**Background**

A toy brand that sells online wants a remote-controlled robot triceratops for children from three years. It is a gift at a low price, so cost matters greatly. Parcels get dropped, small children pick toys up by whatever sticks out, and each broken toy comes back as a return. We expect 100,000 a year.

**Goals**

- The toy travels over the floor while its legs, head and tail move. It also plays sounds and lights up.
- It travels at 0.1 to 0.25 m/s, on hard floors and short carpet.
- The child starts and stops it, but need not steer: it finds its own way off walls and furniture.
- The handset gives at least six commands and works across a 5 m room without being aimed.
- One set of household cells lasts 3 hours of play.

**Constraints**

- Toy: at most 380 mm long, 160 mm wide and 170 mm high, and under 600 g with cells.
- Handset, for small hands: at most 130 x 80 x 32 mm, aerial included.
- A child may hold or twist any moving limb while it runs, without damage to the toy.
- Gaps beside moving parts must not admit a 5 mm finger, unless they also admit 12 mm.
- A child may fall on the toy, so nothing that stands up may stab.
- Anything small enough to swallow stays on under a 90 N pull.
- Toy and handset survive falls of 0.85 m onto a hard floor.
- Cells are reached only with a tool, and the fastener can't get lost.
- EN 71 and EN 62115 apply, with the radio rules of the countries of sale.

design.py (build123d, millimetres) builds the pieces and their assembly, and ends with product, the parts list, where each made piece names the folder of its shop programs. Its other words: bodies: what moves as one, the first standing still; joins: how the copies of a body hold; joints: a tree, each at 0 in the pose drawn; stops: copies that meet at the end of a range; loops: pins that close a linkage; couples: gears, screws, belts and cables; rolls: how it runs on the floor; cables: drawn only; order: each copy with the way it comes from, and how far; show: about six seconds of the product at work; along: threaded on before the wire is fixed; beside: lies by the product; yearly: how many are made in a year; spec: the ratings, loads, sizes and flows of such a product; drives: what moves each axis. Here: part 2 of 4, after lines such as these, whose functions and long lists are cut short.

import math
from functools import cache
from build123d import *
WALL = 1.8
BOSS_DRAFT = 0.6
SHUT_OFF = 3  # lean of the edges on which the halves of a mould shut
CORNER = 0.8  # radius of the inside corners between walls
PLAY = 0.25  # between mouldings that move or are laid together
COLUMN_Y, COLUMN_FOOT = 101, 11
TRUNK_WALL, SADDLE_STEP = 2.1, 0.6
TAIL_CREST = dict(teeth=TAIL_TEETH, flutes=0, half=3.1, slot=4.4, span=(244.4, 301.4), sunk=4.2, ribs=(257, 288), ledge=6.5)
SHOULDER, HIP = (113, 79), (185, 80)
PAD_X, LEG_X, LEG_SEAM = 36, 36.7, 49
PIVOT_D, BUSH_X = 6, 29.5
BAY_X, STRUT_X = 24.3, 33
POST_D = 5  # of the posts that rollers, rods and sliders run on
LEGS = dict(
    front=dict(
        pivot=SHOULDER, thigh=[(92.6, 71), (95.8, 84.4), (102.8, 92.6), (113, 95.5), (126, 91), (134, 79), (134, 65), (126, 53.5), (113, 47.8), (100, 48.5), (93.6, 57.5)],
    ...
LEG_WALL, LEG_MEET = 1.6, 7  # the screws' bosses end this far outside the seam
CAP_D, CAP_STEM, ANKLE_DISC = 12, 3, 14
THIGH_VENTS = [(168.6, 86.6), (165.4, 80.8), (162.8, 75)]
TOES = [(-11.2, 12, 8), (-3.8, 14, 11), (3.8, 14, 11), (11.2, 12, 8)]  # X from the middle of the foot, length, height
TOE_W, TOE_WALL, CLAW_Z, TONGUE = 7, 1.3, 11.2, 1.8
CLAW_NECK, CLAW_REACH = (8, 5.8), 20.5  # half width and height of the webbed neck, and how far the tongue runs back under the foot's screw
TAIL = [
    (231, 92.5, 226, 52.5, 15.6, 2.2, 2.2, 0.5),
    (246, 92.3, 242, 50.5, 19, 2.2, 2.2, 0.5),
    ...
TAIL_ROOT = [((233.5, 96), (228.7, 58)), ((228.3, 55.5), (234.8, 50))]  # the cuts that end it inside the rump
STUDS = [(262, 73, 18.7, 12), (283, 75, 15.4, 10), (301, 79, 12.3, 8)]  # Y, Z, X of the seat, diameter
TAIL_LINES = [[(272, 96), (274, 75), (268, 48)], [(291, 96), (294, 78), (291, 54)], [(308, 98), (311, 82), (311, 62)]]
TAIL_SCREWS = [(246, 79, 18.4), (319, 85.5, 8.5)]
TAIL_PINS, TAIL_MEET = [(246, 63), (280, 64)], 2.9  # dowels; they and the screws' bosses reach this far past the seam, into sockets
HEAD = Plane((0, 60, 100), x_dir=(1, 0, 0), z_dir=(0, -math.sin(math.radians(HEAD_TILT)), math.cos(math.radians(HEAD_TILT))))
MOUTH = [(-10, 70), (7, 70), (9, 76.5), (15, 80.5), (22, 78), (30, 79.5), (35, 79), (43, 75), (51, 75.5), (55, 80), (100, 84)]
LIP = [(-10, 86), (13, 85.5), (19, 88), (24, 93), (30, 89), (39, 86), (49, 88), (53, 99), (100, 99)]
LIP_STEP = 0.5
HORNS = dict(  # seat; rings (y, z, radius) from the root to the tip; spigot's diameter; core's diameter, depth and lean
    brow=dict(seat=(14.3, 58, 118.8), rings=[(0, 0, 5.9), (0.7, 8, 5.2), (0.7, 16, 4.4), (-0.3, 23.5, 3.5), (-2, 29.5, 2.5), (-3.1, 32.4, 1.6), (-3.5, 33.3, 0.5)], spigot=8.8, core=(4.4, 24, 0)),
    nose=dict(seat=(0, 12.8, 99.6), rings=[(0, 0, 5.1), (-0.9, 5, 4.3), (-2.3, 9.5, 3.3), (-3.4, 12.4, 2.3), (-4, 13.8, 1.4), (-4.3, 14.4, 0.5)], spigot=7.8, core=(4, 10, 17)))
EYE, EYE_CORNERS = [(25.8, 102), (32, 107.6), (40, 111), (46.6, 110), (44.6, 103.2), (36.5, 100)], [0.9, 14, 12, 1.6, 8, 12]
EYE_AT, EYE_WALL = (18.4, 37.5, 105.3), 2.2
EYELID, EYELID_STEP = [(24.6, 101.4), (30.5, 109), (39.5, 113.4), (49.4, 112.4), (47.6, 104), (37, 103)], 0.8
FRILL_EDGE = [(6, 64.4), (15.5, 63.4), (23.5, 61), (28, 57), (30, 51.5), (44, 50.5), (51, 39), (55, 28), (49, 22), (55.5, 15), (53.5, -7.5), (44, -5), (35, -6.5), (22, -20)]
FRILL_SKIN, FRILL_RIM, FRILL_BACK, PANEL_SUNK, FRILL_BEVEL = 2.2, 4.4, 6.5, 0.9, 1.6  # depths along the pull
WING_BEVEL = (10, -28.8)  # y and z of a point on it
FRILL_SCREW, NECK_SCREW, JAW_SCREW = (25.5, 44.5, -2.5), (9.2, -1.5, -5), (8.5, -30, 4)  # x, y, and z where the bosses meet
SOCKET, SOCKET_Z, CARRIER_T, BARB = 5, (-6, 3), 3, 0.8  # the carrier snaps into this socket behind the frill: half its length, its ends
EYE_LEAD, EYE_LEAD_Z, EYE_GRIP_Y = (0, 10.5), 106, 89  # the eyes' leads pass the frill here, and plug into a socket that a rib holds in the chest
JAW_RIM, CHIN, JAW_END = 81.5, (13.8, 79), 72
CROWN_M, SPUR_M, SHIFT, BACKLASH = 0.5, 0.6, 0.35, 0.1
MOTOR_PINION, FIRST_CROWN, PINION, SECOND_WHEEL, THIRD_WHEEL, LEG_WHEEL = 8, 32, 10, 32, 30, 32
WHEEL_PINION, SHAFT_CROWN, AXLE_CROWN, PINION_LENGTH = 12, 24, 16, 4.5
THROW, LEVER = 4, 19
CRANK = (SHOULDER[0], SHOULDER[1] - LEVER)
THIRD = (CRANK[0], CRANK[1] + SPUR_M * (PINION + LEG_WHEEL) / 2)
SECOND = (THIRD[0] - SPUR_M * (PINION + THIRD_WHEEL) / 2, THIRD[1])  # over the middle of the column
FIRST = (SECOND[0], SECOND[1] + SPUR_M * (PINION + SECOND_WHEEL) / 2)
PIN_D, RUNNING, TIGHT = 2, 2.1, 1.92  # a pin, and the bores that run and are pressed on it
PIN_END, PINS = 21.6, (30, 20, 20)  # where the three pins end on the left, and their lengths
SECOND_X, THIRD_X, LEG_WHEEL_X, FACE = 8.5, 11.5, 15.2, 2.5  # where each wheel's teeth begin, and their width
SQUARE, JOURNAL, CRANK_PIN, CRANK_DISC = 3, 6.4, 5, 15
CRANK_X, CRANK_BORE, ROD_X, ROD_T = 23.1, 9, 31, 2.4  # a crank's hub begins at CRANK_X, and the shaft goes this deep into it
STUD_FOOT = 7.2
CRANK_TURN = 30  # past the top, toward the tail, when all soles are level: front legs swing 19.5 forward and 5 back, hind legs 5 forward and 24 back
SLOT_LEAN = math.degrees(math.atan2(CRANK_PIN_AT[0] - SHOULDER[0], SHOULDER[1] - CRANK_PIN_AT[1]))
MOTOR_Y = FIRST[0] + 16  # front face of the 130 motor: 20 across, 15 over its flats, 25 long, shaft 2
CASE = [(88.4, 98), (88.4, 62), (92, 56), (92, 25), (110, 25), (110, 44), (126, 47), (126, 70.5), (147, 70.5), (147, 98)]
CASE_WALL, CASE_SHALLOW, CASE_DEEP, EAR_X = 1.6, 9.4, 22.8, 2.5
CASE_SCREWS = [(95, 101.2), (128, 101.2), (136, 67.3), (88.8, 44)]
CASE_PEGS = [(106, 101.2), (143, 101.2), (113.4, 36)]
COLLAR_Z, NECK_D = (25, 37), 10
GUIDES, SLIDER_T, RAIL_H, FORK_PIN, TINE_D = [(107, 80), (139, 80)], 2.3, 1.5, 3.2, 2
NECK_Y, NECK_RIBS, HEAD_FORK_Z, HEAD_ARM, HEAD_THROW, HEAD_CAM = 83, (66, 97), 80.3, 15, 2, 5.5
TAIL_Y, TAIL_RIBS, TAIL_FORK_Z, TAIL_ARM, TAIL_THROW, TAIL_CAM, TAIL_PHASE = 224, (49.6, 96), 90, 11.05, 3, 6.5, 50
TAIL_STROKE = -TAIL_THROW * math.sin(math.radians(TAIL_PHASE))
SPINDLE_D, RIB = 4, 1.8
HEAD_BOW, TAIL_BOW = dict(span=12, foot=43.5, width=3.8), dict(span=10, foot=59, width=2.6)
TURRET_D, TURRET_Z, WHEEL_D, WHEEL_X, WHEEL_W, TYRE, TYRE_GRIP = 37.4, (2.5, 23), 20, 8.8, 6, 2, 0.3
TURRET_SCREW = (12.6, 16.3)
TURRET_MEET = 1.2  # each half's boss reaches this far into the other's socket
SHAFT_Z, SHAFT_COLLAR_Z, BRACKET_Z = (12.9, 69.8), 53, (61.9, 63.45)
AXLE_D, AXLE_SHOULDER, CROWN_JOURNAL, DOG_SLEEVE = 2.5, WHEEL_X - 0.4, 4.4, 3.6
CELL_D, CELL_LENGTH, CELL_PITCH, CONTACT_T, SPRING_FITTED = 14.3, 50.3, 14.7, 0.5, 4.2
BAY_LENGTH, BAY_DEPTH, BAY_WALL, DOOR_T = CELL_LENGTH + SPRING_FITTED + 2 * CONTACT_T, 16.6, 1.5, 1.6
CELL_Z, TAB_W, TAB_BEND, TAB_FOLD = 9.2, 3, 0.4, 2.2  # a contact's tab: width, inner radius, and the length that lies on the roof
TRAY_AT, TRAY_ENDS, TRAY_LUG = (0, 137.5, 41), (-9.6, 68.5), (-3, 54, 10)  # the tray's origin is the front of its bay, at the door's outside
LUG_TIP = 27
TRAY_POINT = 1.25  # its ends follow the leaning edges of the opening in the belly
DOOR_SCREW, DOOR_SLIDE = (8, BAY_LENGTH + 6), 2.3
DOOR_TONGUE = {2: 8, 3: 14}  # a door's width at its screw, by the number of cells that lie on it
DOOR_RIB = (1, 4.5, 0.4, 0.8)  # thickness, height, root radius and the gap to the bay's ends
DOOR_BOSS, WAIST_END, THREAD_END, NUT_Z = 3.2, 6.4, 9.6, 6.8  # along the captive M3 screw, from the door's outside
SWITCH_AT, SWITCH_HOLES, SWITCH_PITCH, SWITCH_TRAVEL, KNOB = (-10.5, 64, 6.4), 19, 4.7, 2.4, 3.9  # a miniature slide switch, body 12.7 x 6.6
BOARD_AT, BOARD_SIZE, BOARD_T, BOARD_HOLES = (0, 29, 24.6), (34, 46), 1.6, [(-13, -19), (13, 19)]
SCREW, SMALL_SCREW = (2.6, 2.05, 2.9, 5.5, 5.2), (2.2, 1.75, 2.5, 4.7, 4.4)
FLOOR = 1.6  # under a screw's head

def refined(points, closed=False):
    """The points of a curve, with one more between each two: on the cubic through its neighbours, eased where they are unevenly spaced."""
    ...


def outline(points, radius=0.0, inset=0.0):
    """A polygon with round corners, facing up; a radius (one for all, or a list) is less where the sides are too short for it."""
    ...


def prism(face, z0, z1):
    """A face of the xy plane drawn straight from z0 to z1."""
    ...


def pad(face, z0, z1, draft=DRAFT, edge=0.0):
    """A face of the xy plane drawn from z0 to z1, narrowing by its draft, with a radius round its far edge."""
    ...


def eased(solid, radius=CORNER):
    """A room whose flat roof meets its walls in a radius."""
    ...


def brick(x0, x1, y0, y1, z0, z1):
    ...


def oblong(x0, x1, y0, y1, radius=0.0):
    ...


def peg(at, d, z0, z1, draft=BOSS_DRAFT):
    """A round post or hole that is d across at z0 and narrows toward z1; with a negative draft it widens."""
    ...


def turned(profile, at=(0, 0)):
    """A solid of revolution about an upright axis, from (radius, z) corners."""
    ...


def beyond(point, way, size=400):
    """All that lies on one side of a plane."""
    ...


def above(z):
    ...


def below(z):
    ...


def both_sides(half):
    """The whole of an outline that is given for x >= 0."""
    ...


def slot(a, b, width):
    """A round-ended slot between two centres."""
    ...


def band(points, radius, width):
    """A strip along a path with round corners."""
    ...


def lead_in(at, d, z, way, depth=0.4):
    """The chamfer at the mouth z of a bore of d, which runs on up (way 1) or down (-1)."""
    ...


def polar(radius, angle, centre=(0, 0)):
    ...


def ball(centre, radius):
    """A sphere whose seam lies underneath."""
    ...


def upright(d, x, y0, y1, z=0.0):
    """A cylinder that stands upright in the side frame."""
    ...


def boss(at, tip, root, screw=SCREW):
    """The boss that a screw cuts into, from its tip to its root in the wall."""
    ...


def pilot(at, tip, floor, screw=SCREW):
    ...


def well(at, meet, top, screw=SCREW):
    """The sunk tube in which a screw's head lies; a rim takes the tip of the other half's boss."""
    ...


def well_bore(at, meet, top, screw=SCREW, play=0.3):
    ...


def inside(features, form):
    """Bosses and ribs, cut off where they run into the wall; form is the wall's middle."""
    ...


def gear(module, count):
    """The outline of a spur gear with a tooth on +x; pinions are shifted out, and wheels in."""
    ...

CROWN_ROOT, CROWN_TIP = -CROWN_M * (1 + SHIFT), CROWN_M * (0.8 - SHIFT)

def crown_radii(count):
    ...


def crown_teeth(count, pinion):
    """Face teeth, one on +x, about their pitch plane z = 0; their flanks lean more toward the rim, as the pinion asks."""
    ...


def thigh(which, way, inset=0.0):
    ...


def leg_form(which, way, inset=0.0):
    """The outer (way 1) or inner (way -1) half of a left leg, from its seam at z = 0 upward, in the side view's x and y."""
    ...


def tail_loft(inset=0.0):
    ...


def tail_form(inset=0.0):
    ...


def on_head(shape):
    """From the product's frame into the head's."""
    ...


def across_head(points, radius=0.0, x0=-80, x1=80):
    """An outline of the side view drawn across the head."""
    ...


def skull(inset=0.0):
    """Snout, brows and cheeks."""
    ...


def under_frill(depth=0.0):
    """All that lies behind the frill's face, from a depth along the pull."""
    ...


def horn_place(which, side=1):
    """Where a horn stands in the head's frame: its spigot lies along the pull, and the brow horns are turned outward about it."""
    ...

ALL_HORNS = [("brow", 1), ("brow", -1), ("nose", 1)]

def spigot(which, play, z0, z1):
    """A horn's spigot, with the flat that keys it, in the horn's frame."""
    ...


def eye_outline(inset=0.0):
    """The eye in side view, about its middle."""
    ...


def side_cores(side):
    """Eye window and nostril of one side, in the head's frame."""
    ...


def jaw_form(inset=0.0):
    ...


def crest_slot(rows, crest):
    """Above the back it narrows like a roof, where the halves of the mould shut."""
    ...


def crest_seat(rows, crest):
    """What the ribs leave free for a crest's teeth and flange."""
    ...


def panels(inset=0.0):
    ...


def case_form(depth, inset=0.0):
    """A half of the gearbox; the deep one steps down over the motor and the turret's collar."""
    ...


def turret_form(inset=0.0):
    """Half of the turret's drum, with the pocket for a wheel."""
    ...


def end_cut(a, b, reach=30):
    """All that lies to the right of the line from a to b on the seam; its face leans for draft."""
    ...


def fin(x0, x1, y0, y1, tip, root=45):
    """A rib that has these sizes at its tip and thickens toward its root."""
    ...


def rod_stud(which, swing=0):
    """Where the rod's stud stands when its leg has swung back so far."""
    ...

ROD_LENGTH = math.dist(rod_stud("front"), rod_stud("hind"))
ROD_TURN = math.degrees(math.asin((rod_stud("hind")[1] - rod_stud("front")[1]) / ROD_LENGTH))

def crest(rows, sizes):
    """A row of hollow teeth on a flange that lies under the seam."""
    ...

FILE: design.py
# ---------------------------------------------------------------- legs

def claw_slit(which, way):
    """It grips the claws' neck at its far end, and widens toward the seam."""
    y, x = LEGS[which]["toe"]
    depth = CLAW_NECK[0] + 0.2 + way * (x - LEG_SEAM)
    grown = 0.03 + (depth + 1) * math.tan(math.radians(SHUT_OFF))
    return pad(oblong(y - 0.3 - grown, y + LEG_WALL + 0.9 + grown, CLAW_Z - grown, CLAW_Z + CLAW_NECK[1] + grown), -1, depth, SHUT_OFF)


def leg_shell(which, way, extras):
    y = LEGS[which]["screws"][1][0]
    rest = pad(oblong(y - 0.9, y + 0.9, 8.6, CLAW_Z + 0.1), 22, 0, BOSS_DRAFT)  # the claws' tongue lies between this rib and the screw's well
    with BuildPart() as shell:
        add(leg_form(which, way))
        add([below(0), claw_slit(which, way)], mode=Mode.SUBTRACT)
        add(leg_form(which, way, LEG_WALL), mode=Mode.SUBTRACT)
        add(inside([rest, *extras], leg_form(which, way, LEG_WALL / 2)))
    return shell.part


def cap_seat(at, face, d, depth=5):
    """The recess and hole in which a black cap is cemented, with room for its gate's mark."""
    return [peg(at, d + 0.9, face - 0.5, face + 6, -3), peg(at, CAP_STEM, face - depth, face, 0)]


def outer_leg(which, side):
    leg = LEGS[which]
    knee, face = leg["knee"][:2], leg["knee"][4] - LEG_SEAM
    with BuildPart() as shell:
        add(leg_shell(which, 1, [boss(at, LEG_MEET, 25) for at in leg["screws"]]))
        add([pilot(at, LEG_MEET, at[2]) for at in leg["screws"]], mode=Mode.SUBTRACT)
        add(cap_seat(knee, face, CAP_D, face - leg["screws"][2][2]), mode=Mode.SUBTRACT)
        if which == "hind":
            under = thigh(which, 1, 0.5)
            add([prism(outline([(x - 2.2, y - 1.4), (x + 1.2, y - 2.2), (x + 2.2, y + 1.4), (x - 1.2, y + 2.2)], 0.4), 12, 30).cut(under) for x, y in THIGH_VENTS], mode=Mode.SUBTRACT)
        if side < 0:
            mirror(about=Plane.XY, mode=Mode.REPLACE)
    return shell.part


def crank_slot(grown=0.0):
    return slot(*(polar(LEVER + d, SLOT_LEAN - 90, SHOULDER) for d in (-THROW - 0.3, THROW + 0.3)), CRANK_PIN + PLAY + 2 * grown)


def crank_funnel():
    """It leads the crank's pin into the slot as the trunk is closed."""
    return pad(crank_slot(1), LEG_SEAM - LEG_X + 0.1, LEG_SEAM - LEG_X - 1, 45)


@cache
def inner_leg_blank(which):
    """It carries the pivot and the rod's stud, with a rib behind that; the front one has the rimmed slot for the crank pin."""
    leg, face, stud = LEGS[which], LEG_SEAM - LEG_X, rod_stud(which)
    rib = pad(slot(*(polar(reach, ROD_TURN, stud) for reach in (-13, 13)), 1.4), face, face - 6.5, BOSS_DRAFT)
    rims = [pad(crank_slot(1.6), face, face - 3.6, BOSS_DRAFT)] * (which == "front")
    with BuildPart() as shell:
        add(leg_shell(which, -1, [rib, *rims, *(well(at, -LEG_MEET, 25) for at in leg["screws"])]))
        add([cut for at in leg["screws"] for cut in well_bore(at, -LEG_MEET, 25)[1:]], mode=Mode.SUBTRACT)
        add([peg(leg["pivot"], PIVOT_D + 4, face - 0.5, LEG_SEAM - PAD_X - 0.2, 0), peg(stud, STUD_FOOT, face - 0.5, LEG_SEAM - ROD_X - ROD_T - 0.2)])
        for at, d, x in ((leg["pivot"], PIVOT_D, BUSH_X - 0.25), (stud, POST_D, ROD_X - 0.25)):
            add(peg(at, d + 0.03, face - 0.5, LEG_SEAM - x))
            add(pilot(at, LEG_SEAM - x, face), mode=Mode.SUBTRACT)
        if which == "front":
            add([prism(crank_slot(), face - 4, face + 1), crank_funnel()], mode=Mode.SUBTRACT)
    return shell.part


def leg_wells(which):
    """The counterbores in which the screws' heads lie."""
    return [well_bore(at, -LEG_MEET, 25)[0] for at in LEGS[which]["screws"]]


def inner_leg(which, side):
    with BuildPart() as shell:
        add(inner_leg_blank(which))
        add(leg_wells(which), mode=Mode.SUBTRACT)
        if side > 0:
            mirror(about=Plane.XY, mode=Mode.REPLACE)
    return shell.part


def make_left_front_leg_outer():
    return outer_leg("front", 1)


def make_right_front_leg_outer():
    return outer_leg("front", -1)


def make_left_hind_leg_outer():
    return outer_leg("hind", 1)


def make_right_hind_leg_outer():
    return outer_leg("hind", -1)


def make_left_front_leg_inner():
    return inner_leg("front", 1)


def make_right_front_leg_inner():
    return inner_leg("front", -1)


def make_left_hind_leg_inner():
    return inner_leg("hind", 1)


def make_right_hind_leg_inner():
    return inner_leg("hind", -1)


def toe_rings(length, height):
    """Height, half width and length of a claw's plans."""
    w = TOE_W / 2
    return [(-1, w, length), (0.4 * height, w - 0.15, length - 0.8), (height - 1.2, w - 0.35, length - 4.4), (height, w - 1.2, length - 6.4)]


def toe(x, length, height):
    """A faceted claw that points to -y."""
    plans = [[(x + u, v, z) for u, v in both_sides([(half, -0.15 - 0.02 * z), (half, 3 - reach), (half - 1.2, -reach)])[::-1]] for z, half, reach in toe_rings(length, height)]
    return Solid.make_loft([Wire.make_polygon(plan) for plan in plans], ruled=True)


def toe_hollow(x, length, height):
    """It is open underneath, and round in all its corners."""
    rings = [*toe_rings(length, height)[:2], (height - TOE_WALL, TOE_W / 2 - 0.35, length - 5)]
    plans = [outline([(x + u, v) for u, v in both_sides([(half, -0.15 - 0.02 * z), (half - 0.3, -reach)])], [CORNER, 1.4, 1.4, CORNER], TOE_WALL).moved(Pos(0, 0, z)) for z, half, reach in rings]
    return eased(Solid.make_loft([plan.outer_wire() for plan in plans], ruled=True), TOE_WALL / 2)


def make_claws():
    """Four toes on a tongue with three webs; its shoulders are caught behind the foot's front wall."""
    (half, height), back = CLAW_NECK, LEG_WALL + 0.55
    with BuildPart() as claws:
        add([toe(*sizes) for sizes in TOES])
        add(pad(oblong(-12.5, 12.5, -7, -0.6), 0, 6.5, 2))
        with BuildSketch():
            Polygon(*both_sides([(half, -1), (half, back), (half + 2.5, back), (half + 2.5, back + 4), (half, back + 8), (half, CLAW_REACH)]), align=None)
        extrude(amount=TONGUE)
        for x in (0.8 - half, 0, half - 0.8):
            add(pad(oblong(x - 0.8, x + 0.8, -2, 14), 0, height, BOSS_DRAFT).cut(beyond((0, back + 1, height), (0, 0.42, 1))))
        add([below(0), *(toe_hollow(*sizes) for sizes in TOES)], mode=Mode.SUBTRACT)
    return claws.part


def cap(d):
    with BuildPart() as part:
        with BuildSketch(Plane.XZ):
            with BuildLine():
                Polyline((d / 2, 0.95), (d / 2, 0), (CAP_STEM / 2 - 0.03, 0), (CAP_STEM / 2 - 0.03, -2.6), (CAP_STEM / 2 - 0.3, -3), (0, -3), (0, 0.95 + d / 9))
                TangentArc((0, 0.95 + d / 9), (d / 2, 0.95), tangent=(1, 0))
            make_face()
        revolve(axis=Axis.Z)
    return part.part


def make_cap():
    return cap(CAP_D)


def make_middle_stud():
    return cap(STUDS[1][3])


def make_small_stud():
    return cap(STUDS[2][3])


# ---------------------------------------------------------------- tail

def tail_ends():
    return [end_cut(*line, reach=45) for line in TAIL_ROOT]


def tail_half(extras):
    lines = [prism(outline([*((x - 0.5, y) for x, y in line), *((x + 0.5, y) for x, y in line[::-1])]), -2, 30).cut(tail_loft(0.35)) for line in TAIL_LINES]
    ribs = [fin(x - 0.6, x + 0.6, 81, 100, 2.5, 25) for x in TAIL_CREST["ribs"]]
    seats = [peg(at, d + 2.6, x - 2.8, 25, -1) for *at, x, d in STUDS]
    with BuildPart() as half:
        add(tail_form())
        add(lines, mode=Mode.SUBTRACT)
        add([below(0), *tail_ends(), crest_slot(TAIL, TAIL_CREST)], mode=Mode.SUBTRACT)
        add(tail_form(WALL), mode=Mode.SUBTRACT)
        add(inside(ribs + seats + extras, tail_form(WALL / 2)))
        add(crest_seat(TAIL, TAIL_CREST), mode=Mode.SUBTRACT)
        add([cut for *at, x, d in STUDS for cut in cap_seat(at, x - 0.5, d)], mode=Mode.SUBTRACT)
    return half.part


def make_left_tail():
    with BuildPart() as half:
        add(tail_half([*(boss(at, -0.4, 25) for at in TAIL_SCREWS + TAIL_PINS), *(peg(at, 6.8, 1.7, 25, -BOSS_DRAFT) for at in (TAIL_SCREWS[0], TAIL_PINS[0]))]))
        add([peg(at, SCREW[4], -0.4, -TAIL_MEET) for at in TAIL_SCREWS + TAIL_PINS])
        add([pilot(at, -TAIL_MEET, at[2] - 2.4) for at in TAIL_SCREWS] + inside([peg(at, 3.2, -TAIL_MEET, 25) for at in TAIL_PINS], tail_form(WALL)), mode=Mode.SUBTRACT)
    return half.part


def make_right_tail():
    with BuildPart() as half:
        add(tail_half([*(well(at, TAIL_MEET, 25) for at in TAIL_SCREWS), *(peg(at, SCREW[4] + 2.4, TAIL_MEET - 1.2, 25, -BOSS_DRAFT) for at in TAIL_PINS)]))
        add([cut for at in TAIL_SCREWS for cut in well_bore(at, TAIL_MEET, 25, play=0.05)], mode=Mode.SUBTRACT)
        add(inside([peg(at, SCREW[4] + 0.2, 1, 25) for at in TAIL_PINS], tail_form(WALL)), mode=Mode.SUBTRACT)
        mirror(about=Plane.XY, mode=Mode.REPLACE)
    return half.part


def make_tail_crest():
    return crest(TAIL, TAIL_CREST)


def spindle(x, ribs, z, arm):
    """An upright post of cross section that turns in two ribs of the trunk, with two round tines between which a slider's pin can slide and tilt."""
    (low, high), apart, r, root = ribs, (FORK_PIN + PLAY + TINE_D) / 2, TINE_D / 2, FORK_PIN / 2 + 0.6 - arm
    foot, top, tip = low + RIB + 0.3, high - 0.3, -arm - (2 if arm > TAIL_ARM else 3.5)
    shank = oblong(x - apart - r - 0.2, x + apart + r + 0.2, z - r - 0.4, z + r + 0.4, 0.8)
    tines = [turned([(0, root + 0.5), (r, root + 0.5), (r - 0.03, tip + 0.8), (r - 0.5, tip), (0, tip)], (x + side * apart, z)) for side in (1, -1)]
    webs = [pad(oblong(x - 0.9, x + 0.9, foot + 0.05, top - 0.05), 0, side * 4.5, BOSS_DRAFT) for side in (1, -1)]
    return [upright(SPINDLE_D, x, low - 1, high + RIB + 1), prism(oblong(x - 3.2, x + 3.2, foot, top), -1.5, 1.5), *webs, pad(shank, 0, root, BOSS_DRAFT), prism(shank, 0, 1.5), *tines]


def make_tail_yoke():
    with BuildPart() as yoke:
        add(spindle(TAIL_Y, TAIL_RIBS, TAIL_FORK_Z, TAIL_ARM))
        with BuildSketch():
            add(outline([(TAIL_Y, 60), (251.5, 57.5), (251.5, 84.3), (TAIL_Y, 82)], 3))
            with Locations(TAIL_SCREWS[0][:2], TAIL_PINS[0]):
                Circle(SCREW[4] / 2 + 0.15, mode=Mode.SUBTRACT)
        extrude(amount=1.5, both=True)
    return yoke.part


# ---------------------------------------------------------------- head

def under_mouth(half=80):
    return across_head(MOUTH + [(100, 30), (-10, 30)], 5, -half, half)


def frill_outline(inset=0.0):
    return outline(both_sides(FRILL_EDGE), 4.5 - inset, inset)


def frill_plan():
    return pad(frill_outline(-0.35), -45, 25, BOSS_DRAFT)


def under_horn(which, side):
    """The hollow of the mound that a horn stands on."""
    x, y, z = horn_place(which, side).position
    return peg((x, y), HORNS[which]["spigot"] + 0.5, z - 2.9, z - 26, -4)


def pair(at):
    return [(side * at[0], *at[1:]) for side in (1, -1)]


@cache
def face_blank():
    """The face before the side cores open its eyes and nostrils."""
    with BuildPart() as face:
        add(skull())
        add(across_head(LIP + [(100, 140), (-10, 140)], 4).cut(skull(LIP_STEP)), mode=Mode.SUBTRACT)
        add([under_mouth(), under_frill(FRILL_SKIN - 0.6)], mode=Mode.SUBTRACT)
        add([across_head(EYELID, EYE_CORNERS, *sorted((side * 11.5, side * 40))) & skull(-EYELID_STEP) for side in (1, -1)])
        frill = frill_plan() & under_frill()
        add(frill.chamfer(FRILL_BEVEL, None, max(frill.faces().filter_by(GeomType.BSPLINE), key=lambda face: face.area).edges()))
        for which, side in ALL_HORNS:
            r, place = HORNS[which]["rings"][0][2], horn_place(which, side)
            mound = peg(place.position, 2 * r + 2.2, place.position.Z + 3, place.position.Z - 22, -5)
            add(mound & turned([(0, 0), (r + 0.4, 0), (r + 1.1, -0.4), (r + 2.2, -2), (r + 20, -40), (0, -40)]).moved(place))
        add([skull(WALL + 0.3), under_frill(FRILL_RIM)], mode=Mode.SUBTRACT)
        add(prism(frill_outline(WALL), -60, 40) & under_frill(FRILL_SKIN), mode=Mode.SUBTRACT)
        add([prism(panel, -40, 30) & under_frill(-0.5) for panel in panels()], mode=Mode.SUBTRACT)
        for which, side in ALL_HORNS:
            add(peg((0, 0), 2 * HORNS[which]["rings"][0][2] + 1, 0, 5, -30).moved(horn_place(which, side)), mode=Mode.SUBTRACT)
            add([spigot(which, 0.05, -4, 3).moved(horn_place(which, side)), under_horn(which, side)], mode=Mode.SUBTRACT)
        # bosses
        add([boss(at, at[2], 35) & skull(1.3) for at in pair(NECK_SCREW) + pair(JAW_SCREW)])
        add([boss(at, at[2], 20) & under_frill(1) for at in pair(FRILL_SCREW)])
        add([pilot(at, at[2], at[2] + depth) for screw, depth in ((NECK_SCREW, 16), (JAW_SCREW, 15), (FRILL_SCREW, 8)) for at in pair(screw)], mode=Mode.SUBTRACT)
    return face.part


def make_face_shell():
    with BuildPart() as face:
        add(face_blank())
        add(side_cores(1) + side_cores(-1), mode=Mode.SUBTRACT)
    return face.part


def make_frill_panels():
    """The five black panels, on one plate that lies between the face and the back of the frill."""
    with BuildPart() as plate:
        add(prism(frill_outline(WALL + 0.6), -60, 40) & under_frill(FRILL_SKIN + 0.15))
        add([prism(panel, -60, 40) & under_frill(PANEL_SUNK) for panel in panels(0.15)])
        add([under_frill(FRILL_RIM - 0.1), prism(outline(both_sides([(11, 15), (18, -2), (50, -2), (50, -30)]), 2), -60, 40)], mode=Mode.SUBTRACT)
        add([peg(at, SCREW[4] + 0.6, -20, 30, 0) for at in pair(FRILL_SCREW)], mode=Mode.SUBTRACT)
    return plate.part


def socket_hole():
    x, y = CARRIER_T / 2 + 0.15, SOCKET + 0.1
    return pad(oblong(-x, x, -y, y), SOCKET_Z[0] - 1, SOCKET_Z[1] + 0.5, BOSS_DRAFT)


def make_frill_back():
    with BuildPart() as back:
        add(prism(outline(both_sides(FRILL_EDGE[:-1]), 4.5), -60, 40) & under_frill(FRILL_RIM + 0.06))
        add(under_frill(FRILL_BACK), mode=Mode.SUBTRACT)
        add(beyond((0, *WING_BEVEL), (0, 0.46, -1)) & brick(-60, 60, -9, 22, -60, 0), mode=Mode.SUBTRACT)  # the wings are bevelled where the front legs swing past
        for at in pair(FRILL_SCREW) + pair(NECK_SCREW):
            add(peg(at, SCREW[4] + 3, at[2] - FLOOR, 20, -1) & under_frill(FRILL_RIM + 1))
            add([peg(at, SCREW[4] + 0.3, at[2], 20, -1), peg(at, SCREW[2], at[2] - FLOOR, at[2], 0)], mode=Mode.SUBTRACT)
        x, y = CARRIER_T / 2 + 0.05, SOCKET
        rim, middle = oblong(-x - 1.7, x + 1.7, -y - 2.5, y + 2.5, 1), under_frill(FRILL_RIM + 1)
        add([pad(rim, -6, SOCKET_Z[1] + 1.2, 1).cut(middle), pad(rim, 2, SOCKET_Z[0], 1) & middle])
        add(pad(oblong(-x - 2, x + 2, -y - BARB - 0.1, y + BARB + 0.1), SOCKET_Z[1], SOCKET_Z[1] + 1.3, -1), mode=Mode.SUBTRACT)
        add([socket_hole(), peg(EYE_LEAD, 5, -5, 10, 0)], mode=Mode.SUBTRACT)
    return back.part


def over_jaw():
    """All that lies above the jaw's rim, and all that lies behind it."""
    return [on_head(above(JAW_RIM)), on_head(beyond((0, JAW_END, JAW_RIM), (0, 3, -1)))]


def make_lower_jaw():
    with BuildPart() as jaw:
        add(jaw_form())
        add(over_jaw(), mode=Mode.SUBTRACT)
        add(jaw_form(WALL), mode=Mode.SUBTRACT)
        for at in pair(JAW_SCREW):
            tube = peg(at, SCREW[3] + 2.4, at[2] + 1.2, -30, -BOSS_DRAFT)
            add(tube & jaw_form(WALL / 2).fuse(on_head(above(JAW_RIM))))
            add([peg(at, SCREW[3], at[2] - FLOOR, -30, -BOSS_DRAFT), peg(at, SCREW[2], at[2] - FLOOR, at[2], 0), peg(at, SCREW[4] + 0.4, at[2], at[2] + 5, -5)], mode=Mode.SUBTRACT)
    return jaw.part


def horn_core(which):
    d, depth, lean = HORNS[which]["core"]
    return peg((0, 0 if lean else 0.6), d + 2, -18, depth, 3).rotate(Axis.X, lean)


@cache
def horn_blank(which):
    with BuildPart() as horn:
        for y, z, radius in refined(refined([Vector(ring) for ring in HORNS[which]["rings"]])):
            with BuildSketch(Plane((0, y, z), x_dir=(0, 1, 0))):
                Circle(radius)
        loft()
        add(spigot(which, 0, -3.6, 3).cut(above(0)))
    return horn.part


def horn(which):
    with BuildPart() as part:
        add(horn_blank(which))
        add(horn_core(which), mode=Mode.SUBTRACT)
    return part.part


def make_brow_horn():
    return horn("brow")


def make_nose_horn():
    return horn("nose")


def eye_dome(inset=0.0):
    return ball((2.4, -6.2, -17), 20.3 - inset)


def eye(side):
    """A domed lens with a socket for its LED, about the middle of the eye."""
    with BuildPart() as lens:
        add(prism(eye_outline(), -9, 8) & eye_dome())
        add(eye_dome(EYE_WALL), mode=Mode.SUBTRACT)
        add(peg((0, 0), 5.2, -4.2, 8, -1) & eye_dome(0.7))
        add(peg((0, 0), 3.15, -4.2, 0.3), mode=Mode.SUBTRACT)
        if side < 0:
            mirror(about=Plane.XY, mode=Mode.REPLACE)
    return lens.part


def make_left_eye():
    return eye(1)


def make_right_eye():
    return eye(-1)


def make_head_carrier():
    """Its solid tongue bears in the socket behind the frill; two barbs beyond it spring out onto the socket's end, where a rim keeps them from spreading."""
    (low, high), edge, foot = SOCKET_Z, SOCKET - 0.05, NECK_RIBS[0] + RIB + 0.3
    spot = lambda y, z: tuple(HEAD.from_local_coords(Vector(0, y, z)))[1:]
    barb = [(2.4, high + 11.2), (3.9, high + 9.4), (edge + BARB, high + 0.1), (edge + BARB - 1.7, high + 0.1), (2.25, high + 8.8), (1.3, high + 8.8)]
    plug = [*barb, (1.3, high - 0.9), (edge - 0.4, high - 0.9), (edge, high - 1.4), (edge, low - 0.05), (edge + 1.8, low - 0.05)]
    with BuildPart() as carrier:
        add(spindle(NECK_Y, NECK_RIBS, HEAD_FORK_Z, HEAD_ARM))
        with BuildSketch():
            add(outline([*(spot(y, z) for y, z in plug), (72.5, 94.5), (NECK_Y, 94.5), (NECK_Y, foot), (NECK_Y - 3.2, foot), (73.5, 84), (67, 84), *(spot(-y, z) for y, z in plug[::-1])]))
        extrude(amount=CARRIER_T / 2, both=True)
    return carrier.part


# ---------------------------------------------------------------- gearbox and drive

def case_notches():
    """For the turret's neck and the motor's leads; the neck's ends at a slant, where the core shuts on the cavity."""
    slant = beyond((COLUMN_Y, COLLAR_Z[0] - 1, 0), (0, -1, math.tan(math.radians(SHUT_OFF))))
    return [upright(NECK_D + PLAY, COLUMN_Y, COLLAR_Z[0] - 1, COLLAR_Z[1] + 2.5).cut(slant), brick(MOTOR_Y + 24.9, 150, FIRST[1] - 10.5, FIRST[1] - 4, -1, 2)]


def case_half(depth, ear):
    """A half of the gearbox, drawn as the left one: walls, ears, the turret's collar and the motor's cradle."""
    shaft, motor_z = SECOND[0], FIRST[1]
    ribs = [fin(90, 112, COLLAR_Z[1], COLLAR_Z[1] + CASE_WALL, 0, 12), fin(90, 112, 42, 42 + CASE_WALL, 0, 12),
            fin(MOTOR_Y + 17, MOTOR_Y + 18.4, 69, 100, 0, 12), fin(MOTOR_Y + 25.2, MOTOR_Y + 26.6, 69, 100, 0, 12)]
    along = Plane((MOTOR_Y, motor_z, 0), z_dir=(1, 0, 0))
    with BuildPart() as half:
        add(case_form(depth))
        for at in CASE_SCREWS + CASE_PEGS:
            wall = min((Vector(*a) + (Vector(*b) - Vector(*a)) * (k / 50) for a, b in zip(CASE, CASE[1:] + CASE[:1]) for k in range(50)), key=lambda p: (p - Vector(*at)).length)
            add(pad(slot(at, tuple(wall)[:2], 5.6), 0, ear if at in CASE_SCREWS else EAR_X, 1))
        add([peg(at, 3, EAR_X, EAR_X + 4, 1) for at in CASE_PEGS])
        add(case_form(depth, CASE_WALL), mode=Mode.SUBTRACT)
        add(inside(ribs, case_form(depth, CASE_WALL / 2)))
        add([*case_notches(), upright(RUNNING, shaft, 41, 45)], mode=Mode.SUBTRACT)
        add([Solid.make_cylinder(10.1, 25.1, along).cut(above(7.6)), Solid.make_cylinder(5.05, 28, along)], mode=Mode.SUBTRACT)
        add(peg(CRANK, JOURNAL + 0.2, depth - 3, depth + 1, 0), mode=Mode.SUBTRACT)
    return half.part


def nose_seat():
    """It takes the bearing boss on the motor's face."""
    return Solid.make_cylinder(3.05, 4, Plane((MOTOR_Y - 3, FIRST[1], 0), z_dir=(1, 0, 0)))


def make_left_gearbox():
    """Its tongue shuts the motor's nose into the other half's bracket, against the push of the first mesh."""
    floor = CASE_DEEP - CASE_WALL
    with BuildPart() as case:
        add(case_half(CASE_DEEP, 7.5))
        add(fin(MOTOR_Y - 1.7, MOTOR_Y - 0.3, FIRST[1] - 2.6, FIRST[1] + 2.6, 1, floor + 0.3).cut(nose_seat()))
        for at, tip in ((FIRST, THIRD_X + 0.2), (SECOND, LEG_WHEEL_X - 0.3), (THIRD, 19)):
            add([peg(at, 3.3, tip, tip + 1, -3), peg(at, 4.2, tip + 0.7, floor + 0.3, -BOSS_DRAFT)])  # its nose bears on a pinion's end, clear of the gate's mark
            add(peg(at, PIN_D + 0.04, tip, PIN_END + 0.2, 0), mode=Mode.SUBTRACT)
        add([pilot(at, 0, 7.5) for at in CASE_SCREWS], mode=Mode.SUBTRACT)
    return case.part

def make_right_gearbox():
    """Its brackets reach past the seam, round the motor's nose and the journal of the shaft's crown; outside it has the sliders' posts."""
    floor, shaft, motor_z = CASE_SHALLOW - CASE_WALL, SECOND[0], FIRST[1]
    post, bore = HEAD_ARM + SLIDER_T / 2 + 0.3, CROWN_JOURNAL / 2 + 0.08
    with BuildPart() as case:
        add(case_half(CASE_SHALLOW, EAR_X))
        add(fin(MOTOR_Y - 1.7, MOTOR_Y - 0.3, motor_z - 7.5, motor_z + 7.5, -4, floor + 0.3))
        add([nose_seat(), pad(oblong(MOTOR_Y - 3, MOTOR_Y + 1, motor_z - 3.2, motor_z + 3.2), -5, 0, 1)], mode=Mode.SUBTRACT)
        add(fin(shaft - 4.5, shaft + 4.5, *BRACKET_Z, -3, floor + 0.3))
        add([upright(2 * bore, shaft, 60, 65), brick(shaft - bore, shaft + bore, 60, 65, -4, 0)], mode=Mode.SUBTRACT)
        for at, tip, length in zip((FIRST, SECOND, THIRD), (4.25, -4.4, -7.9), PINS):
            add(peg(at, 4.1, tip, floor + 0.3, -BOSS_DRAFT))
            add(peg(at, PIN_D + 0.04, tip, length - PIN_END, 0), mode=Mode.SUBTRACT)
        for at in GUIDES:
            add([peg(at, POST_D + 0.04, CASE_SHALLOW - 0.5, post), peg(at, POST_D + 3, CASE_SHALLOW - 0.5, TAIL_ARM - SLIDER_T / 2 - 0.15, 0)])
            add(pilot(at, post, CASE_SHALLOW - 0.6), mode=Mode.SUBTRACT)
        add([peg(at, SCREW[2], 0, EAR_X, 0) for at in CASE_SCREWS], mode=Mode.SUBTRACT)
        mirror(about=Plane.XY, mode=Mode.REPLACE)
    return case.part


def pinion(count):
    with BuildPart() as part:
        extrude(gear(CROWN_M, count), amount=PINION_LENGTH)
        Hole(TIGHT / 2)
        add(lead_in((0, 0), TIGHT, 0, 1, 0.2), mode=Mode.SUBTRACT)
    return part.part


def make_motor_pinion():
    return pinion(MOTOR_PINION)


def make_shaft_pinion():
    return pinion(PINION)


def crown(count, mate, hub, bore):
    """A crown wheel about its pitch plane, with a hub on its back."""
    rim = crown_radii(count)[1] + 0.15
    with BuildPart() as part:
        add(turned([(0, CROWN_ROOT), (rim, CROWN_ROOT), (rim, CROWN_ROOT - 1.3), (2.3, CROWN_ROOT - 1.3), (2.25, -hub), (0, -hub)]))
        add(crown_teeth(count, mate))
        Hole(bore / 2)
    return part.part


def make_first_gear():
    """Crown 32 with pinion 10."""
    with BuildPart() as part:
        add(crown(FIRST_CROWN, MOTOR_PINION, 2.2, RUNNING))
        add(peg((0, 0), 7.8, CROWN_ROOT, SECOND_X + 1.5))
        add(prism(gear(SPUR_M, PINION), SECOND_X + 1.5, THIRD_X + 1.9))
        Hole(RUNNING / 2)
    return part.part


def make_second_gear():
    """Wheel 32, with pinion 12 for the wheels on one side and pinion 10 for the legs on the other."""
    with BuildPart() as part:
        extrude(gear(SPUR_M, SECOND_WHEEL), amount=FACE)
        extrude(gear(CROWN_M, WHEEL_PINION), amount=-3.9)
        extrude(gear(SPUR_M, PINION), amount=FACE + 3.7)
        Hole(RUNNING / 2)
    return part.part


def make_third_gear():
    """Wheel 30 with pinion 10."""
    with BuildPart() as part:
        extrude(gear(SPUR_M, THIRD_WHEEL), amount=FACE)
        extrude(gear(SPUR_M, PINION), amount=7.3)
        add(peg((0, 0), 3.5, 0, -3.4, 0.5))
        Hole(RUNNING / 2)
    return part.part


def clutch_teeth(z, play=0.0, inner=3.4, outer=5.8, height=0.8):
    """Six ridges with flanks of 45 degrees, which jump when what they drive is held."""
    corners = [(-height - 0.3 - play, -0.1), (height + 0.3 + play, -0.1), (0.2 + play, height), (-0.2 - play, height)]
    ridge_ = Solid.extrude(Face(Wire.make_polygon([(inner - play, y, z + h) for y, h in corners])), (outer - inner + 2 * play, 0, 0))
    return [ridge_.rotate(Axis.Z, 60 * k) for k in range(6)]


CLUTCH_R, LEG_WHEEL_T = 6.8, 3


def make_leg_gear():
    """Wheel 32: its skirt runs on the clutch's rim, clear of the square shaft, and the spring presses it into the clutch."""
    t, r = LEG_WHEEL_T, CLUTCH_R + 0.1
    with BuildPart() as part:
        extrude(gear(SPUR_M, LEG_WHEEL), amount=t)
        add([*clutch_teeth(t), turned([(r, t), (r + 1.2, t), (r + 1.2, t + 2.2), (r + 0.3, t + 2.2), (r, t + 1.9)])])
        Hole(2.25)
    return part.part


def square_bore(play, z0, z1):
    half = (SQUARE + play) / 2
    return brick(-half, half, -half, half, z0, z1)


def square_mouth(z, way):
    """The lead-in of a square bore that runs on up (way 1) or down (-1) from z."""
    return pad(oblong(-SQUARE / 2 - 0.3, SQUARE / 2 + 0.3, -SQUARE / 2 - 0.3, SQUARE / 2 + 0.3), z, z + way * 0.9, 25)


def make_clutch():
    """It slides on the square shaft, and the spring holds it against the left crank."""
    end, r = CRANK_X - LEG_WHEEL_X - LEG_WHEEL_T, JOURNAL / 2
    with BuildPart() as part:
        add(turned([(0, 0), (CLUTCH_R, 0), (CLUTCH_R, 2.3), (4.2, 2.3), (4.2, 2.8), (r, 2.8), (r, end - 0.3), (r - 0.3, end), (0, end)]))
        add([*clutch_teeth(0, 0.03), square_bore(0.1, -1, end + 1), square_mouth(0, 1)], mode=Mode.SUBTRACT)
        add(brick(-4, 4, CLUTCH_R - 0.5, CLUTCH_R + 1, -1, end), mode=Mode.SUBTRACT)  # a flat that keeps the gate's mark off the leg gear's skirt
    return part.part


CAM_X, CAM_W, CAM_FLANGE, CAM_JOURNAL = -12.6, 3, 0.9, 6  # the flange's inner face, and the widths from there
TAIL_CAM_AT = polar(TAIL_THROW, 90 + TAIL_PHASE)


def make_cams():
    """The eccentrics for tail and head with a flange between their forks, the right-hand journal of the leg shaft, and a sleeve that the spring holds against the right crank."""
    end, r, outer = -CRANK_X - CAM_X, JOURNAL / 2, -CAM_FLANGE - CAM_W
    with BuildPart() as part:
        for at, radius, reach in ((TAIL_CAM_AT, TAIL_CAM, CAM_W), (TAIL_CAM_AT, TAIL_CAM + 1.6, -CAM_FLANGE), ((0, HEAD_THROW), HEAD_CAM, outer)):
            with BuildSketch(), Locations(at):
                Circle(radius)
            extrude(amount=reach)
        add(turned([(0, end), (r - 0.1, end), (r, outer), (r, CAM_JOURNAL - 0.3), (r - 0.3, CAM_JOURNAL), (0, CAM_JOURNAL)]))
        add([cut.rotate(Axis.Z, -CRANK_TURN) for cut in (square_bore(0.1, -2, CAM_JOURNAL), square_mouth(CAM_JOURNAL, -1))], mode=Mode.SUBTRACT)
        add([peg((0, 0), 4.5, end, -2, 0.5), peg(polar(5.8, 90 + TAIL_PHASE), 3.6, CAM_W, 0.6, 2), peg((0, 5), 2.6, outer, -1.2, 2)], mode=Mode.SUBTRACT)
    return part.part


CRANK_WEB = (PAD_X - TRUNK_WALL - 0.6 - CRANK_X, PAD_X + 0.1 - CRANK_X)


def make_crank():
    """It is pressed on until the shaft meets the bottom of its bore. Its disc runs in the trunk's wall, so that the short pin alone takes a push on the leg."""
    (back, face), r, pin = CRANK_WEB, CRANK_DISC / 2, CRANK_PIN / 2
    with BuildPart() as part:
        add(turned([(0, 0), (3.8, 0), (3.95, back), (r, back), (r, face - 0.5), (r - 0.5, face), (0, face)]))
        add(turned([(0, face), (pin + 0.4, face), (pin + 0.02, face + 0.4), (pin - 0.02, face + 4), (1, face + 5.6), (0, face + 5.6)], (0, THROW)))
        add([square_bore(-0.1, 0, CRANK_BORE), square_mouth(0, 1), peg((0, THROW), 1.6, face + 5.6, face + 3, 2)], mode=Mode.SUBTRACT)
    return part.part


def make_rod():
    """It links the front leg to the hind leg."""
    with BuildPart() as rod:
        with BuildSketch():
            with Locations((ROD_LENGTH / 2, 0)):
                Rectangle(ROD_LENGTH, 7)
            with Locations((0, 0), (ROD_LENGTH, 0)):
                Circle(POST_D / 2 + 2.1)
                Circle((POST_D + PLAY) / 2, mode=Mode.SUBTRACT)
        extrude(amount=ROD_T / 2, both=True)
        chamfer(rod.edges().filter_by(GeomType.CIRCLE).filter_by(lambda edge: edge.radius < POST_D / 2 + 1), 0.3)
    return rod.part


def slider(cam_r, stroke, throw, end):
    """A bar on the two posts, with a fork round its cam."""
    (front, y), cam_x = GUIDES[0], CRANK[0] + stroke
    with BuildPart() as part:
        with BuildSketch():
            add(oblong(min(front + stroke - throw - 5, cam_x - cam_r - 4), end, y - 5, y + 5, 1.5))
            add(oblong(cam_x - cam_r - 4, cam_x + cam_r + 4, CRANK[1] - throw - 2.5, y, 1.5))
            add(oblong(cam_x - cam_r - 0.12, cam_x + cam_r + 0.12, 40, CRANK[1] + throw + cam_r + 1, 3), mode=Mode.SUBTRACT)
            for x, _ in GUIDES:
                add(slot((x + stroke - throw - 0.2, y), (x + stroke + throw + 0.2, y), POST_D + PLAY), mode=Mode.SUBTRACT)
        extrude(amount=SLIDER_T / 2, both=True)
    return part.part


def make_head_slider():
    """Its bow hangs from the front arm of the fork."""
    (span, foot, width), root, top = HEAD_BOW.values(), CRANK[0] - HEAD_CAM - 2.06, HEAD_FORK_Z - 6.8
    with BuildPart() as part:
        add(slider(HEAD_CAM, 0, HEAD_THROW, GUIDES[1][0] + 7.5))
        extrude(band([(root, CRANK[1]), (root, foot), (root - span, foot), (root - span, top), (NECK_Y - 2.2, top)], span / 2 - 0.5, width), amount=SLIDER_T / 2, both=True)
        add(upright(FORK_PIN, NECK_Y, top - 1, HEAD_FORK_Z + 5.2))
    return part.part


def make_tail_slider():
    """Two rails stiffen it, and keep the head's slider at its distance."""
    (span, foot, width), y, pin = TAIL_BOW.values(), GUIDES[0][1], TAIL_Y + TAIL_STROKE
    with BuildPart() as part:
        add(slider(TAIL_CAM, TAIL_STROKE, TAIL_THROW, pin - span + width / 2 + 0.4))
        with BuildSketch(Plane.XY.offset(SLIDER_T / 2)):
            add([oblong(GUIDES[0][0] + TAIL_STROKE - 7, pin - span, y + side * 3.3, y + side * 4.7) for side in (1, -1)])
            add(band([(pin - span, y + 4.7), (pin - span, foot), (pin, foot), (pin, y + 6)], span / 2 - 0.2, width))
        extrude(amount=-SLIDER_T - RAIL_H)
        add(upright(FORK_PIN, pin, y + 3, TAIL_FORK_Z + 3.5))
    return part.part


LEG_SHAFT = 2 * (CRANK_X + CRANK_BORE)


def make_leg_shaft():
    with BuildPart() as shaft:
        Box(SQUARE, SQUARE, LEG_SHAFT)
    return shaft.part


UPRIGHT_LENGTH = SHAFT_Z[1] - SHAFT_Z[0]
COLLAR_AT = SHAFT_COLLAR_Z - SHAFT_Z[0]
UPRIGHT_PROFILE = [(0, 0), (0.7, 0), (PIN_D / 2, 0.3), (PIN_D / 2, COLLAR_AT - 1), (2.2, COLLAR_AT - 0.8), (2.2, COLLAR_AT), (PIN_D / 2, COLLAR_AT),
                   (PIN_D / 2, UPRIGHT_LENGTH - 0.3), (0.7, UPRIGHT_LENGTH), (0, UPRIGHT_LENGTH)]


def make_upright_shaft():
    with BuildPart() as shaft:
        add(turned(UPRIGHT_PROFILE))
    return shaft.part


# The axle steps down from a collar for the crown, over its journals, to the wheels' seats: no knurl passes through a bore that it could score
AXLE_END, AXLE_COLLAR = WHEEL_X + WHEEL_W, CROWN_ROOT - CROWN_M * PINION / 2
AXLE_STEPS = [(AXLE_D / 2, AXLE_SHOULDER - 0.2), (AXLE_D / 2 - 0.1, AXLE_SHOULDER), (PIN_D / 2, AXLE_SHOULDER), (PIN_D / 2, AXLE_END - 0.3), (0.7, AXLE_END), (0, AXLE_END)]
AXLE_PROFILE = [*((r, -z) for r, z in AXLE_STEPS[::-1]), (AXLE_D / 2, AXLE_COLLAR), (2, AXLE_COLLAR), (2, AXLE_COLLAR + 0.8), (AXLE_D / 2, AXLE_COLLAR + 1), *AXLE_STEPS]


def make_axle():
    with BuildPart() as axle:
        add(turned(AXLE_PROFILE))
    return axle.part


SHAFT_CROWN_Z = SECOND[1] - CROWN_M * WHEEL_PINION / 2
CROWN_HUB, CROWN_FOOT, DOG_LENGTH = SHAFT_CROWN_Z - BRACKET_Z[1] - 0.1, SHAFT_CROWN_Z - BRACKET_Z[0] + 0.7, 4


def dog_teeth(play=0.0):
    return [tooth.mirror(Plane.XY) for tooth in clutch_teeth(-CROWN_ROOT, play, 2.3, 3.9, 0.5)]


def make_shaft_crown():
    """It is loose on the wheel clutch's sleeve; its shoulder lies on the gearbox's bracket, and the spring bears on its foot."""
    back, r = CROWN_ROOT - 1.3, CROWN_JOURNAL / 2
    with BuildPart() as part:
        add(crown(SHAFT_CROWN, WHEEL_PINION, CROWN_HUB, PIN_D + 0.4))
        add(turned([(r - 0.5, back), (4.4, back), (3.3, back - 1), (3.2, -CROWN_HUB), (r, -CROWN_HUB), (r, 0.2 - CROWN_FOOT), (r - 0.2, -CROWN_FOOT), (PIN_D / 2 + 0.2, -CROWN_FOOT), (PIN_D / 2 + 0.2, back - 1)]))
        add([*dog_teeth(0.03), peg((0, 0), DOG_SLEEVE + 0.15, CROWN_ROOT, CROWN_ROOT - DOG_LENGTH - 0.2, 0), lead_in((0, 0), DOG_SLEEVE + 0.15, CROWN_ROOT, -1, 0.2)], mode=Mode.SUBTRACT)
    return part.part


def make_wheel_clutch():
    """It is pressed on flush with the upright shaft's end. With turret and wheels held it rides over the crown at 17 N mm, two fifths of the motor's stall."""
    top, foot, r = SHAFT_Z[1] - SHAFT_CROWN_Z, CROWN_ROOT - DOG_LENGTH, DOG_SLEEVE / 2
    with BuildPart() as part:
        add(turned([(0, foot), (r - 0.15, foot), (r, foot + 0.3), (r, CROWN_ROOT), (4.1, CROWN_ROOT), (4.1, top), (0, top)]))
        add(dog_teeth())
        Hole(TIGHT / 2)
        add(lead_in((0, 0), TIGHT, foot, 1, 0.15), mode=Mode.SUBTRACT)
    return part.part


def make_axle_crown():
    with BuildPart() as part:
        add(crown(AXLE_CROWN, PINION, 4, AXLE_D - 0.08))
        add(lead_in((0, 0), AXLE_D - 0.08, CROWN_ROOT, -1, 0.25), mode=Mode.SUBTRACT)
    return part.part


TURRET_LIP = COLLAR_Z[1] + CASE_WALL + 0.4


def collar(d, y0, y1):
    """Half of an upright disc, with draft on its faces."""
    return upright(d, 0, y0 - 1, y1 + 1) & pad(oblong(-d, d, y0, y1), -0.2, d, BOSS_DRAFT)


def turret_bores():
    return [collar(NECK_D - 3.6, COLLAR_Z[0], TURRET_LIP - 0.4), upright(RUNNING, 0, TURRET_Z[1] - 3, TURRET_LIP + 3)]


def make_turret_half():
    """Two of these, turned against each other, make the turret: each has one boss, and one screw well with a socket that locates the other's boss."""
    x, y = TURRET_SCREW
    top, lip = TURRET_Z[1], TURRET_LIP
    with BuildPart() as half:
        add(turret_form())
        add([collar(NECK_D + 4, top - 1, COLLAR_Z[0]), upright(NECK_D, 0, top, lip + 0.5), collar(NECK_D + 3, lip, lip + 1.8)])
        add([turret_form(CASE_WALL), below(0)], mode=Mode.SUBTRACT)
        add(inside([boss((x, y), -TURRET_MEET, 20, SMALL_SCREW), peg((-x, y), SMALL_SCREW[3] + 2.2, 0, 20, -BOSS_DRAFT)], turret_form(CASE_WALL / 2)))
        add(boss((x, y), -TURRET_MEET, 1, SMALL_SCREW))
        add(turret_bores(), mode=Mode.SUBTRACT)
        add([pilot((x, y), -TURRET_MEET, 6.5, SMALL_SCREW), *well_bore((-x, y), TURRET_MEET, 20, SMALL_SCREW, 0.05)], mode=Mode.SUBTRACT)
        add([peg((0, WHEEL_D / 2), AXLE_D + 0.12, 5, 10, 0), lead_in((0, WHEEL_D / 2), AXLE_D + 0.12, WHEEL_X - 0.6 - CASE_WALL, 1, 0.2)], mode=Mode.SUBTRACT)
    return half.part


def make_drive_wheel():
    """Both wheels are fast on the axle, so that their grip keeps the turret on its heading until they spin."""
    r, seat = WHEEL_D / 2 - TYRE, WHEEL_W - 1.2
    with BuildPart() as part:
        add(turned([(0, -0.4), (2.3, -0.4), (2.36, 4), (r - 1.36, 4), (r - 1.3, 0), (r - 0.02, 0), (r + 0.05, seat), (r + 0.9, seat), (r + 0.9, seat + 0.9), (2.4, seat + 0.9), (2.2, WHEEL_W), (0, WHEEL_W)]))
        Hole(TIGHT / 2)
        add(lead_in((0, 0), TIGHT, AXLE_SHOULDER - WHEEL_X, 1, 0.1), mode=Mode.SUBTRACT)
    return part.part


def make_tyre():
    """It is stretched by 4% over its rim."""
    with BuildPart() as tyre:
        with BuildSketch(Plane.XZ) as section:
            with Locations((WHEEL_D / 2 - TYRE - TYRE_GRIP, 0)):
                Rectangle(TYRE + TYRE_GRIP, WHEEL_W - 1.2, align=Align.MIN)
            fillet(section.vertices().group_by(Axis.X)[-1], 0.9)
        revolve(axis=Axis.Z)
    return tyre.part


# ---------------------------------------------------------------- battery bays and boards

def cell_places(count):
    return [(k - (count - 1) / 2) * CELL_PITCH for k in range(count)]


def bay_half(count):
    return count * CELL_PITCH / 2 + 0.3


def bay_form(count, inset=0.0):
    """The box round the cells, from the door's outside at z = 0."""
    half, grown = bay_half(count) + BAY_WALL - inset, BAY_WALL - inset + 0.2
    return pad(oblong(-half, half, -grown, BAY_LENGTH + grown, 1 + grown), DOOR_T - (1 if inset else 0), BAY_DEPTH + BAY_WALL - inset, 0.7, CORNER + BAY_WALL - inset)


def door_outline(count, play=0.0):
    half, tongue, (x, y) = bay_half(count) + 0.6 + play, DOOR_TONGUE[count] / 2 + play, DOOR_SCREW
    back = BAY_LENGTH + 1.2 + 12 * play  # the door slides back before it lifts out
    return outline([(-half, -6 - play), (half, -6 - play), (half, back), (x + tongue, back), (x + tongue, y + 3.6 + 12 * play), (x - tongue, y + 3.6 + 12 * play), (x - tongue, back), (-half, back)], 1)


def door_windows():
    return [brick(side * 3.7, side * 10.3, -8.4, -1.9, DOOR_T - 0.1, 2 * DOOR_T + 1) for side in (1, -1)]


def contact_slits(count):
    """A slit in the roof of the bay for each cell's end, which takes a contact's tab."""
    return [brick(x - TAB_W / 2 - 0.1, x + TAB_W / 2 + 0.1, y, y + CONTACT_T + 0.2, BAY_DEPTH - 1, BAY_DEPTH + 3) for x in cell_places(count) for y in (0, BAY_LENGTH - CONTACT_T - 0.2)]


def door_pocket():
    """The door's boss slides in it, with the tip of the loosened screw."""
    x, y = DOOR_SCREW
    return pad(slot((x, y), (x, y + DOOR_SLIDE + 0.1), 6.3), DOOR_T - 0.1, NUT_Z, BOSS_DRAFT)


def door_socket():
    """The housing of that pocket, and the boss for a brass insert."""
    x, y = DOOR_SCREW
    return [pad(slot((x, y), (x, y + DOOR_SLIDE + 0.1), 9), DOOR_T, NUT_Z + BAY_WALL, BOSS_DRAFT), peg(DOOR_SCREW, 7.6, NUT_Z, NUT_Z + 5.4)]


def bay_cuts(count):
    return [prism(door_outline(count, 0.2), -1, DOOR_T), bay_form(count, BAY_WALL), *door_windows(), *contact_slits(count), door_pocket(), peg(DOOR_SCREW, 4, NUT_Z - 0.1, NUT_Z + 4.3, 0)]


def lug_bounds():
    """The ends and tips of the tray's lugs lean, as the steel under them does."""
    grown = TRAY_LUG[2] * math.tan(math.radians(SHUT_OFF))
    return pad(oblong(-LUG_TIP - grown, LUG_TIP + grown, TRAY_LUG[0] + 4 - grown, TRAY_LUG[1] + grown), 0, TRAY_LUG[2] + 2 * BAY_WALL, SHUT_OFF)


def make_battery_tray():
    (x, y, z), lug = SWITCH_AT, TRAY_LUG[2]
    plate = both_sides([(0, TRAY_ENDS[0] - TRAY_POINT), *((BAY_X - PLAY, end) for end in TRAY_ENDS), (0, TRAY_ENDS[1] + TRAY_POINT)])
    knob_x, knob_y = (KNOB + SWITCH_TRAVEL) / 2 + 0.5, KNOB / 2 + 0.45
    with BuildPart() as lugs:
        with BuildSketch(Plane.XZ):
            add(outline([(23, 0), (BAY_X - PLAY, 0), (BAY_X - 0.15, lug), (LUG_TIP + 1, lug), (LUG_TIP + 1, lug + BAY_WALL), (23, lug + BAY_WALL)]))
            mirror(about=Plane.YZ)
        extrude(amount=BAY_LENGTH, both=True)
        add(lug_bounds(), mode=Mode.INTERSECT)
    with BuildPart() as tray:
        add(pad(outline(plate, [30, 1, 1, 30, 1, 1]), 0, 2 * DOOR_T, 1))
        add([bay_form(3), *door_socket()])
        add(lugs.part)
        for side in (1, -1):
            add(peg((x + side * SWITCH_HOLES / 2, y), SMALL_SCREW[4], DOOR_T, z))
            add(pilot((x + side * SWITCH_HOLES / 2, y), z, 1.2, SMALL_SCREW), mode=Mode.SUBTRACT)
        for u, v in BOARD_HOLES:
            add([peg((u, BOARD_AT[1] + v), 5.4, BAY_DEPTH + 1, BOARD_AT[2]), peg((-u, BOARD_AT[1] + v), 3, BAY_DEPTH + 1, BOARD_AT[2])])
            add(pilot((u, BOARD_AT[1] + v), BOARD_AT[2], BAY_DEPTH + 1), mode=Mode.SUBTRACT)
        add([*bay_cuts(3), pad(oblong(x - knob_x, x + knob_x, y - knob_y, y + knob_y), 4, -1, 1)], mode=Mode.SUBTRACT)
    return tray.part


def door(count):
    """The screw's thread is driven through the narrow hole in its boss; the waist then turns there, and the screw stays with the door."""
    with BuildPart() as part:
        extrude(door_outline(count), amount=DOOR_T)
        add([brick(side * 4, side * 10, -8, -4.4, DOOR_T, 2 * DOOR_T - 0.1) for side in (1, -1)])
        add(peg(DOOR_SCREW, 5.7, DOOR_T, DOOR_BOSS, 2))
        add(turned([(0, -1), (2.85, -1), (2.85, 0.1), (1.25, DOOR_T), (1.25, DOOR_BOSS), (0, DOOR_BOSS)], DOOR_SCREW), mode=Mode.SUBTRACT)
    return part.part


def make_battery_door():
    """Two ribs between the cells keep it from bowing out of its tabs when the toy falls."""
    thick, high, root, gap = DOOR_RIB
    with BuildPart() as part:
        add(door(3))
        with BuildSketch(Plane.XY.offset(DOOR_T)):
            with Locations([(x, gap) for x in cell_places(2)]):
                Rectangle(thick, BAY_LENGTH - DOOR_SLIDE - 2 * gap, align=(Align.CENTER, Align.MIN))
        extrude(amount=high, taper=BOSS_DRAFT)
        fillet(part.edges(Select.LAST).group_by(Axis.Z)[0], root)
    return part.part


def make_handset_door():
    return door(2)


TAB_ROOT = BAY_DEPTH + BAY_WALL + 0.02 - CELL_Z - TAB_BEND  # where a tab's bend begins
TAB_FLAT = TAB_ROOT + math.pi / 2 * (TAB_BEND + CONTACT_T / 2) + TAB_FOLD


def contact_outline(count, tip=TAB_FLAT):
    """The blank of a plate for one cell's end or a bridge for two, about the cells' axes, with a tab for each: corners and their radii."""
    half, top, w = (count - 1) * CELL_PITCH / 2 + 5.5, BAY_DEPTH - CELL_Z - CORNER, TAB_W / 2
    tabs = [(x + u, v, 0.25) for x in cell_places(count)[::-1] for u, v in ((w, top), (w, tip), (-w, tip), (-w, top))]
    return [(-half, -5.5, 1.5), (half, -5.5, 1.5), (half, top, 0.8), *tabs, (-half, top, 0.8)]


def contact_holes(count):
    return [(x, 5.2, 1.8) for x in cell_places(count)]


def contact_blank(count):
    corners = contact_outline(count)
    with BuildPart() as part:
        with BuildSketch():
            with BuildLine():
                FilletPolyline([p[:2] for p in corners], radius=[p[2] for p in corners], close=True)
            make_face()
            for x, y, d in contact_holes(count):
                with Locations((x, y)):
                    Circle(d / 2, mode=Mode.SUBTRACT)
        extrude(amount=CONTACT_T)
    return part.part
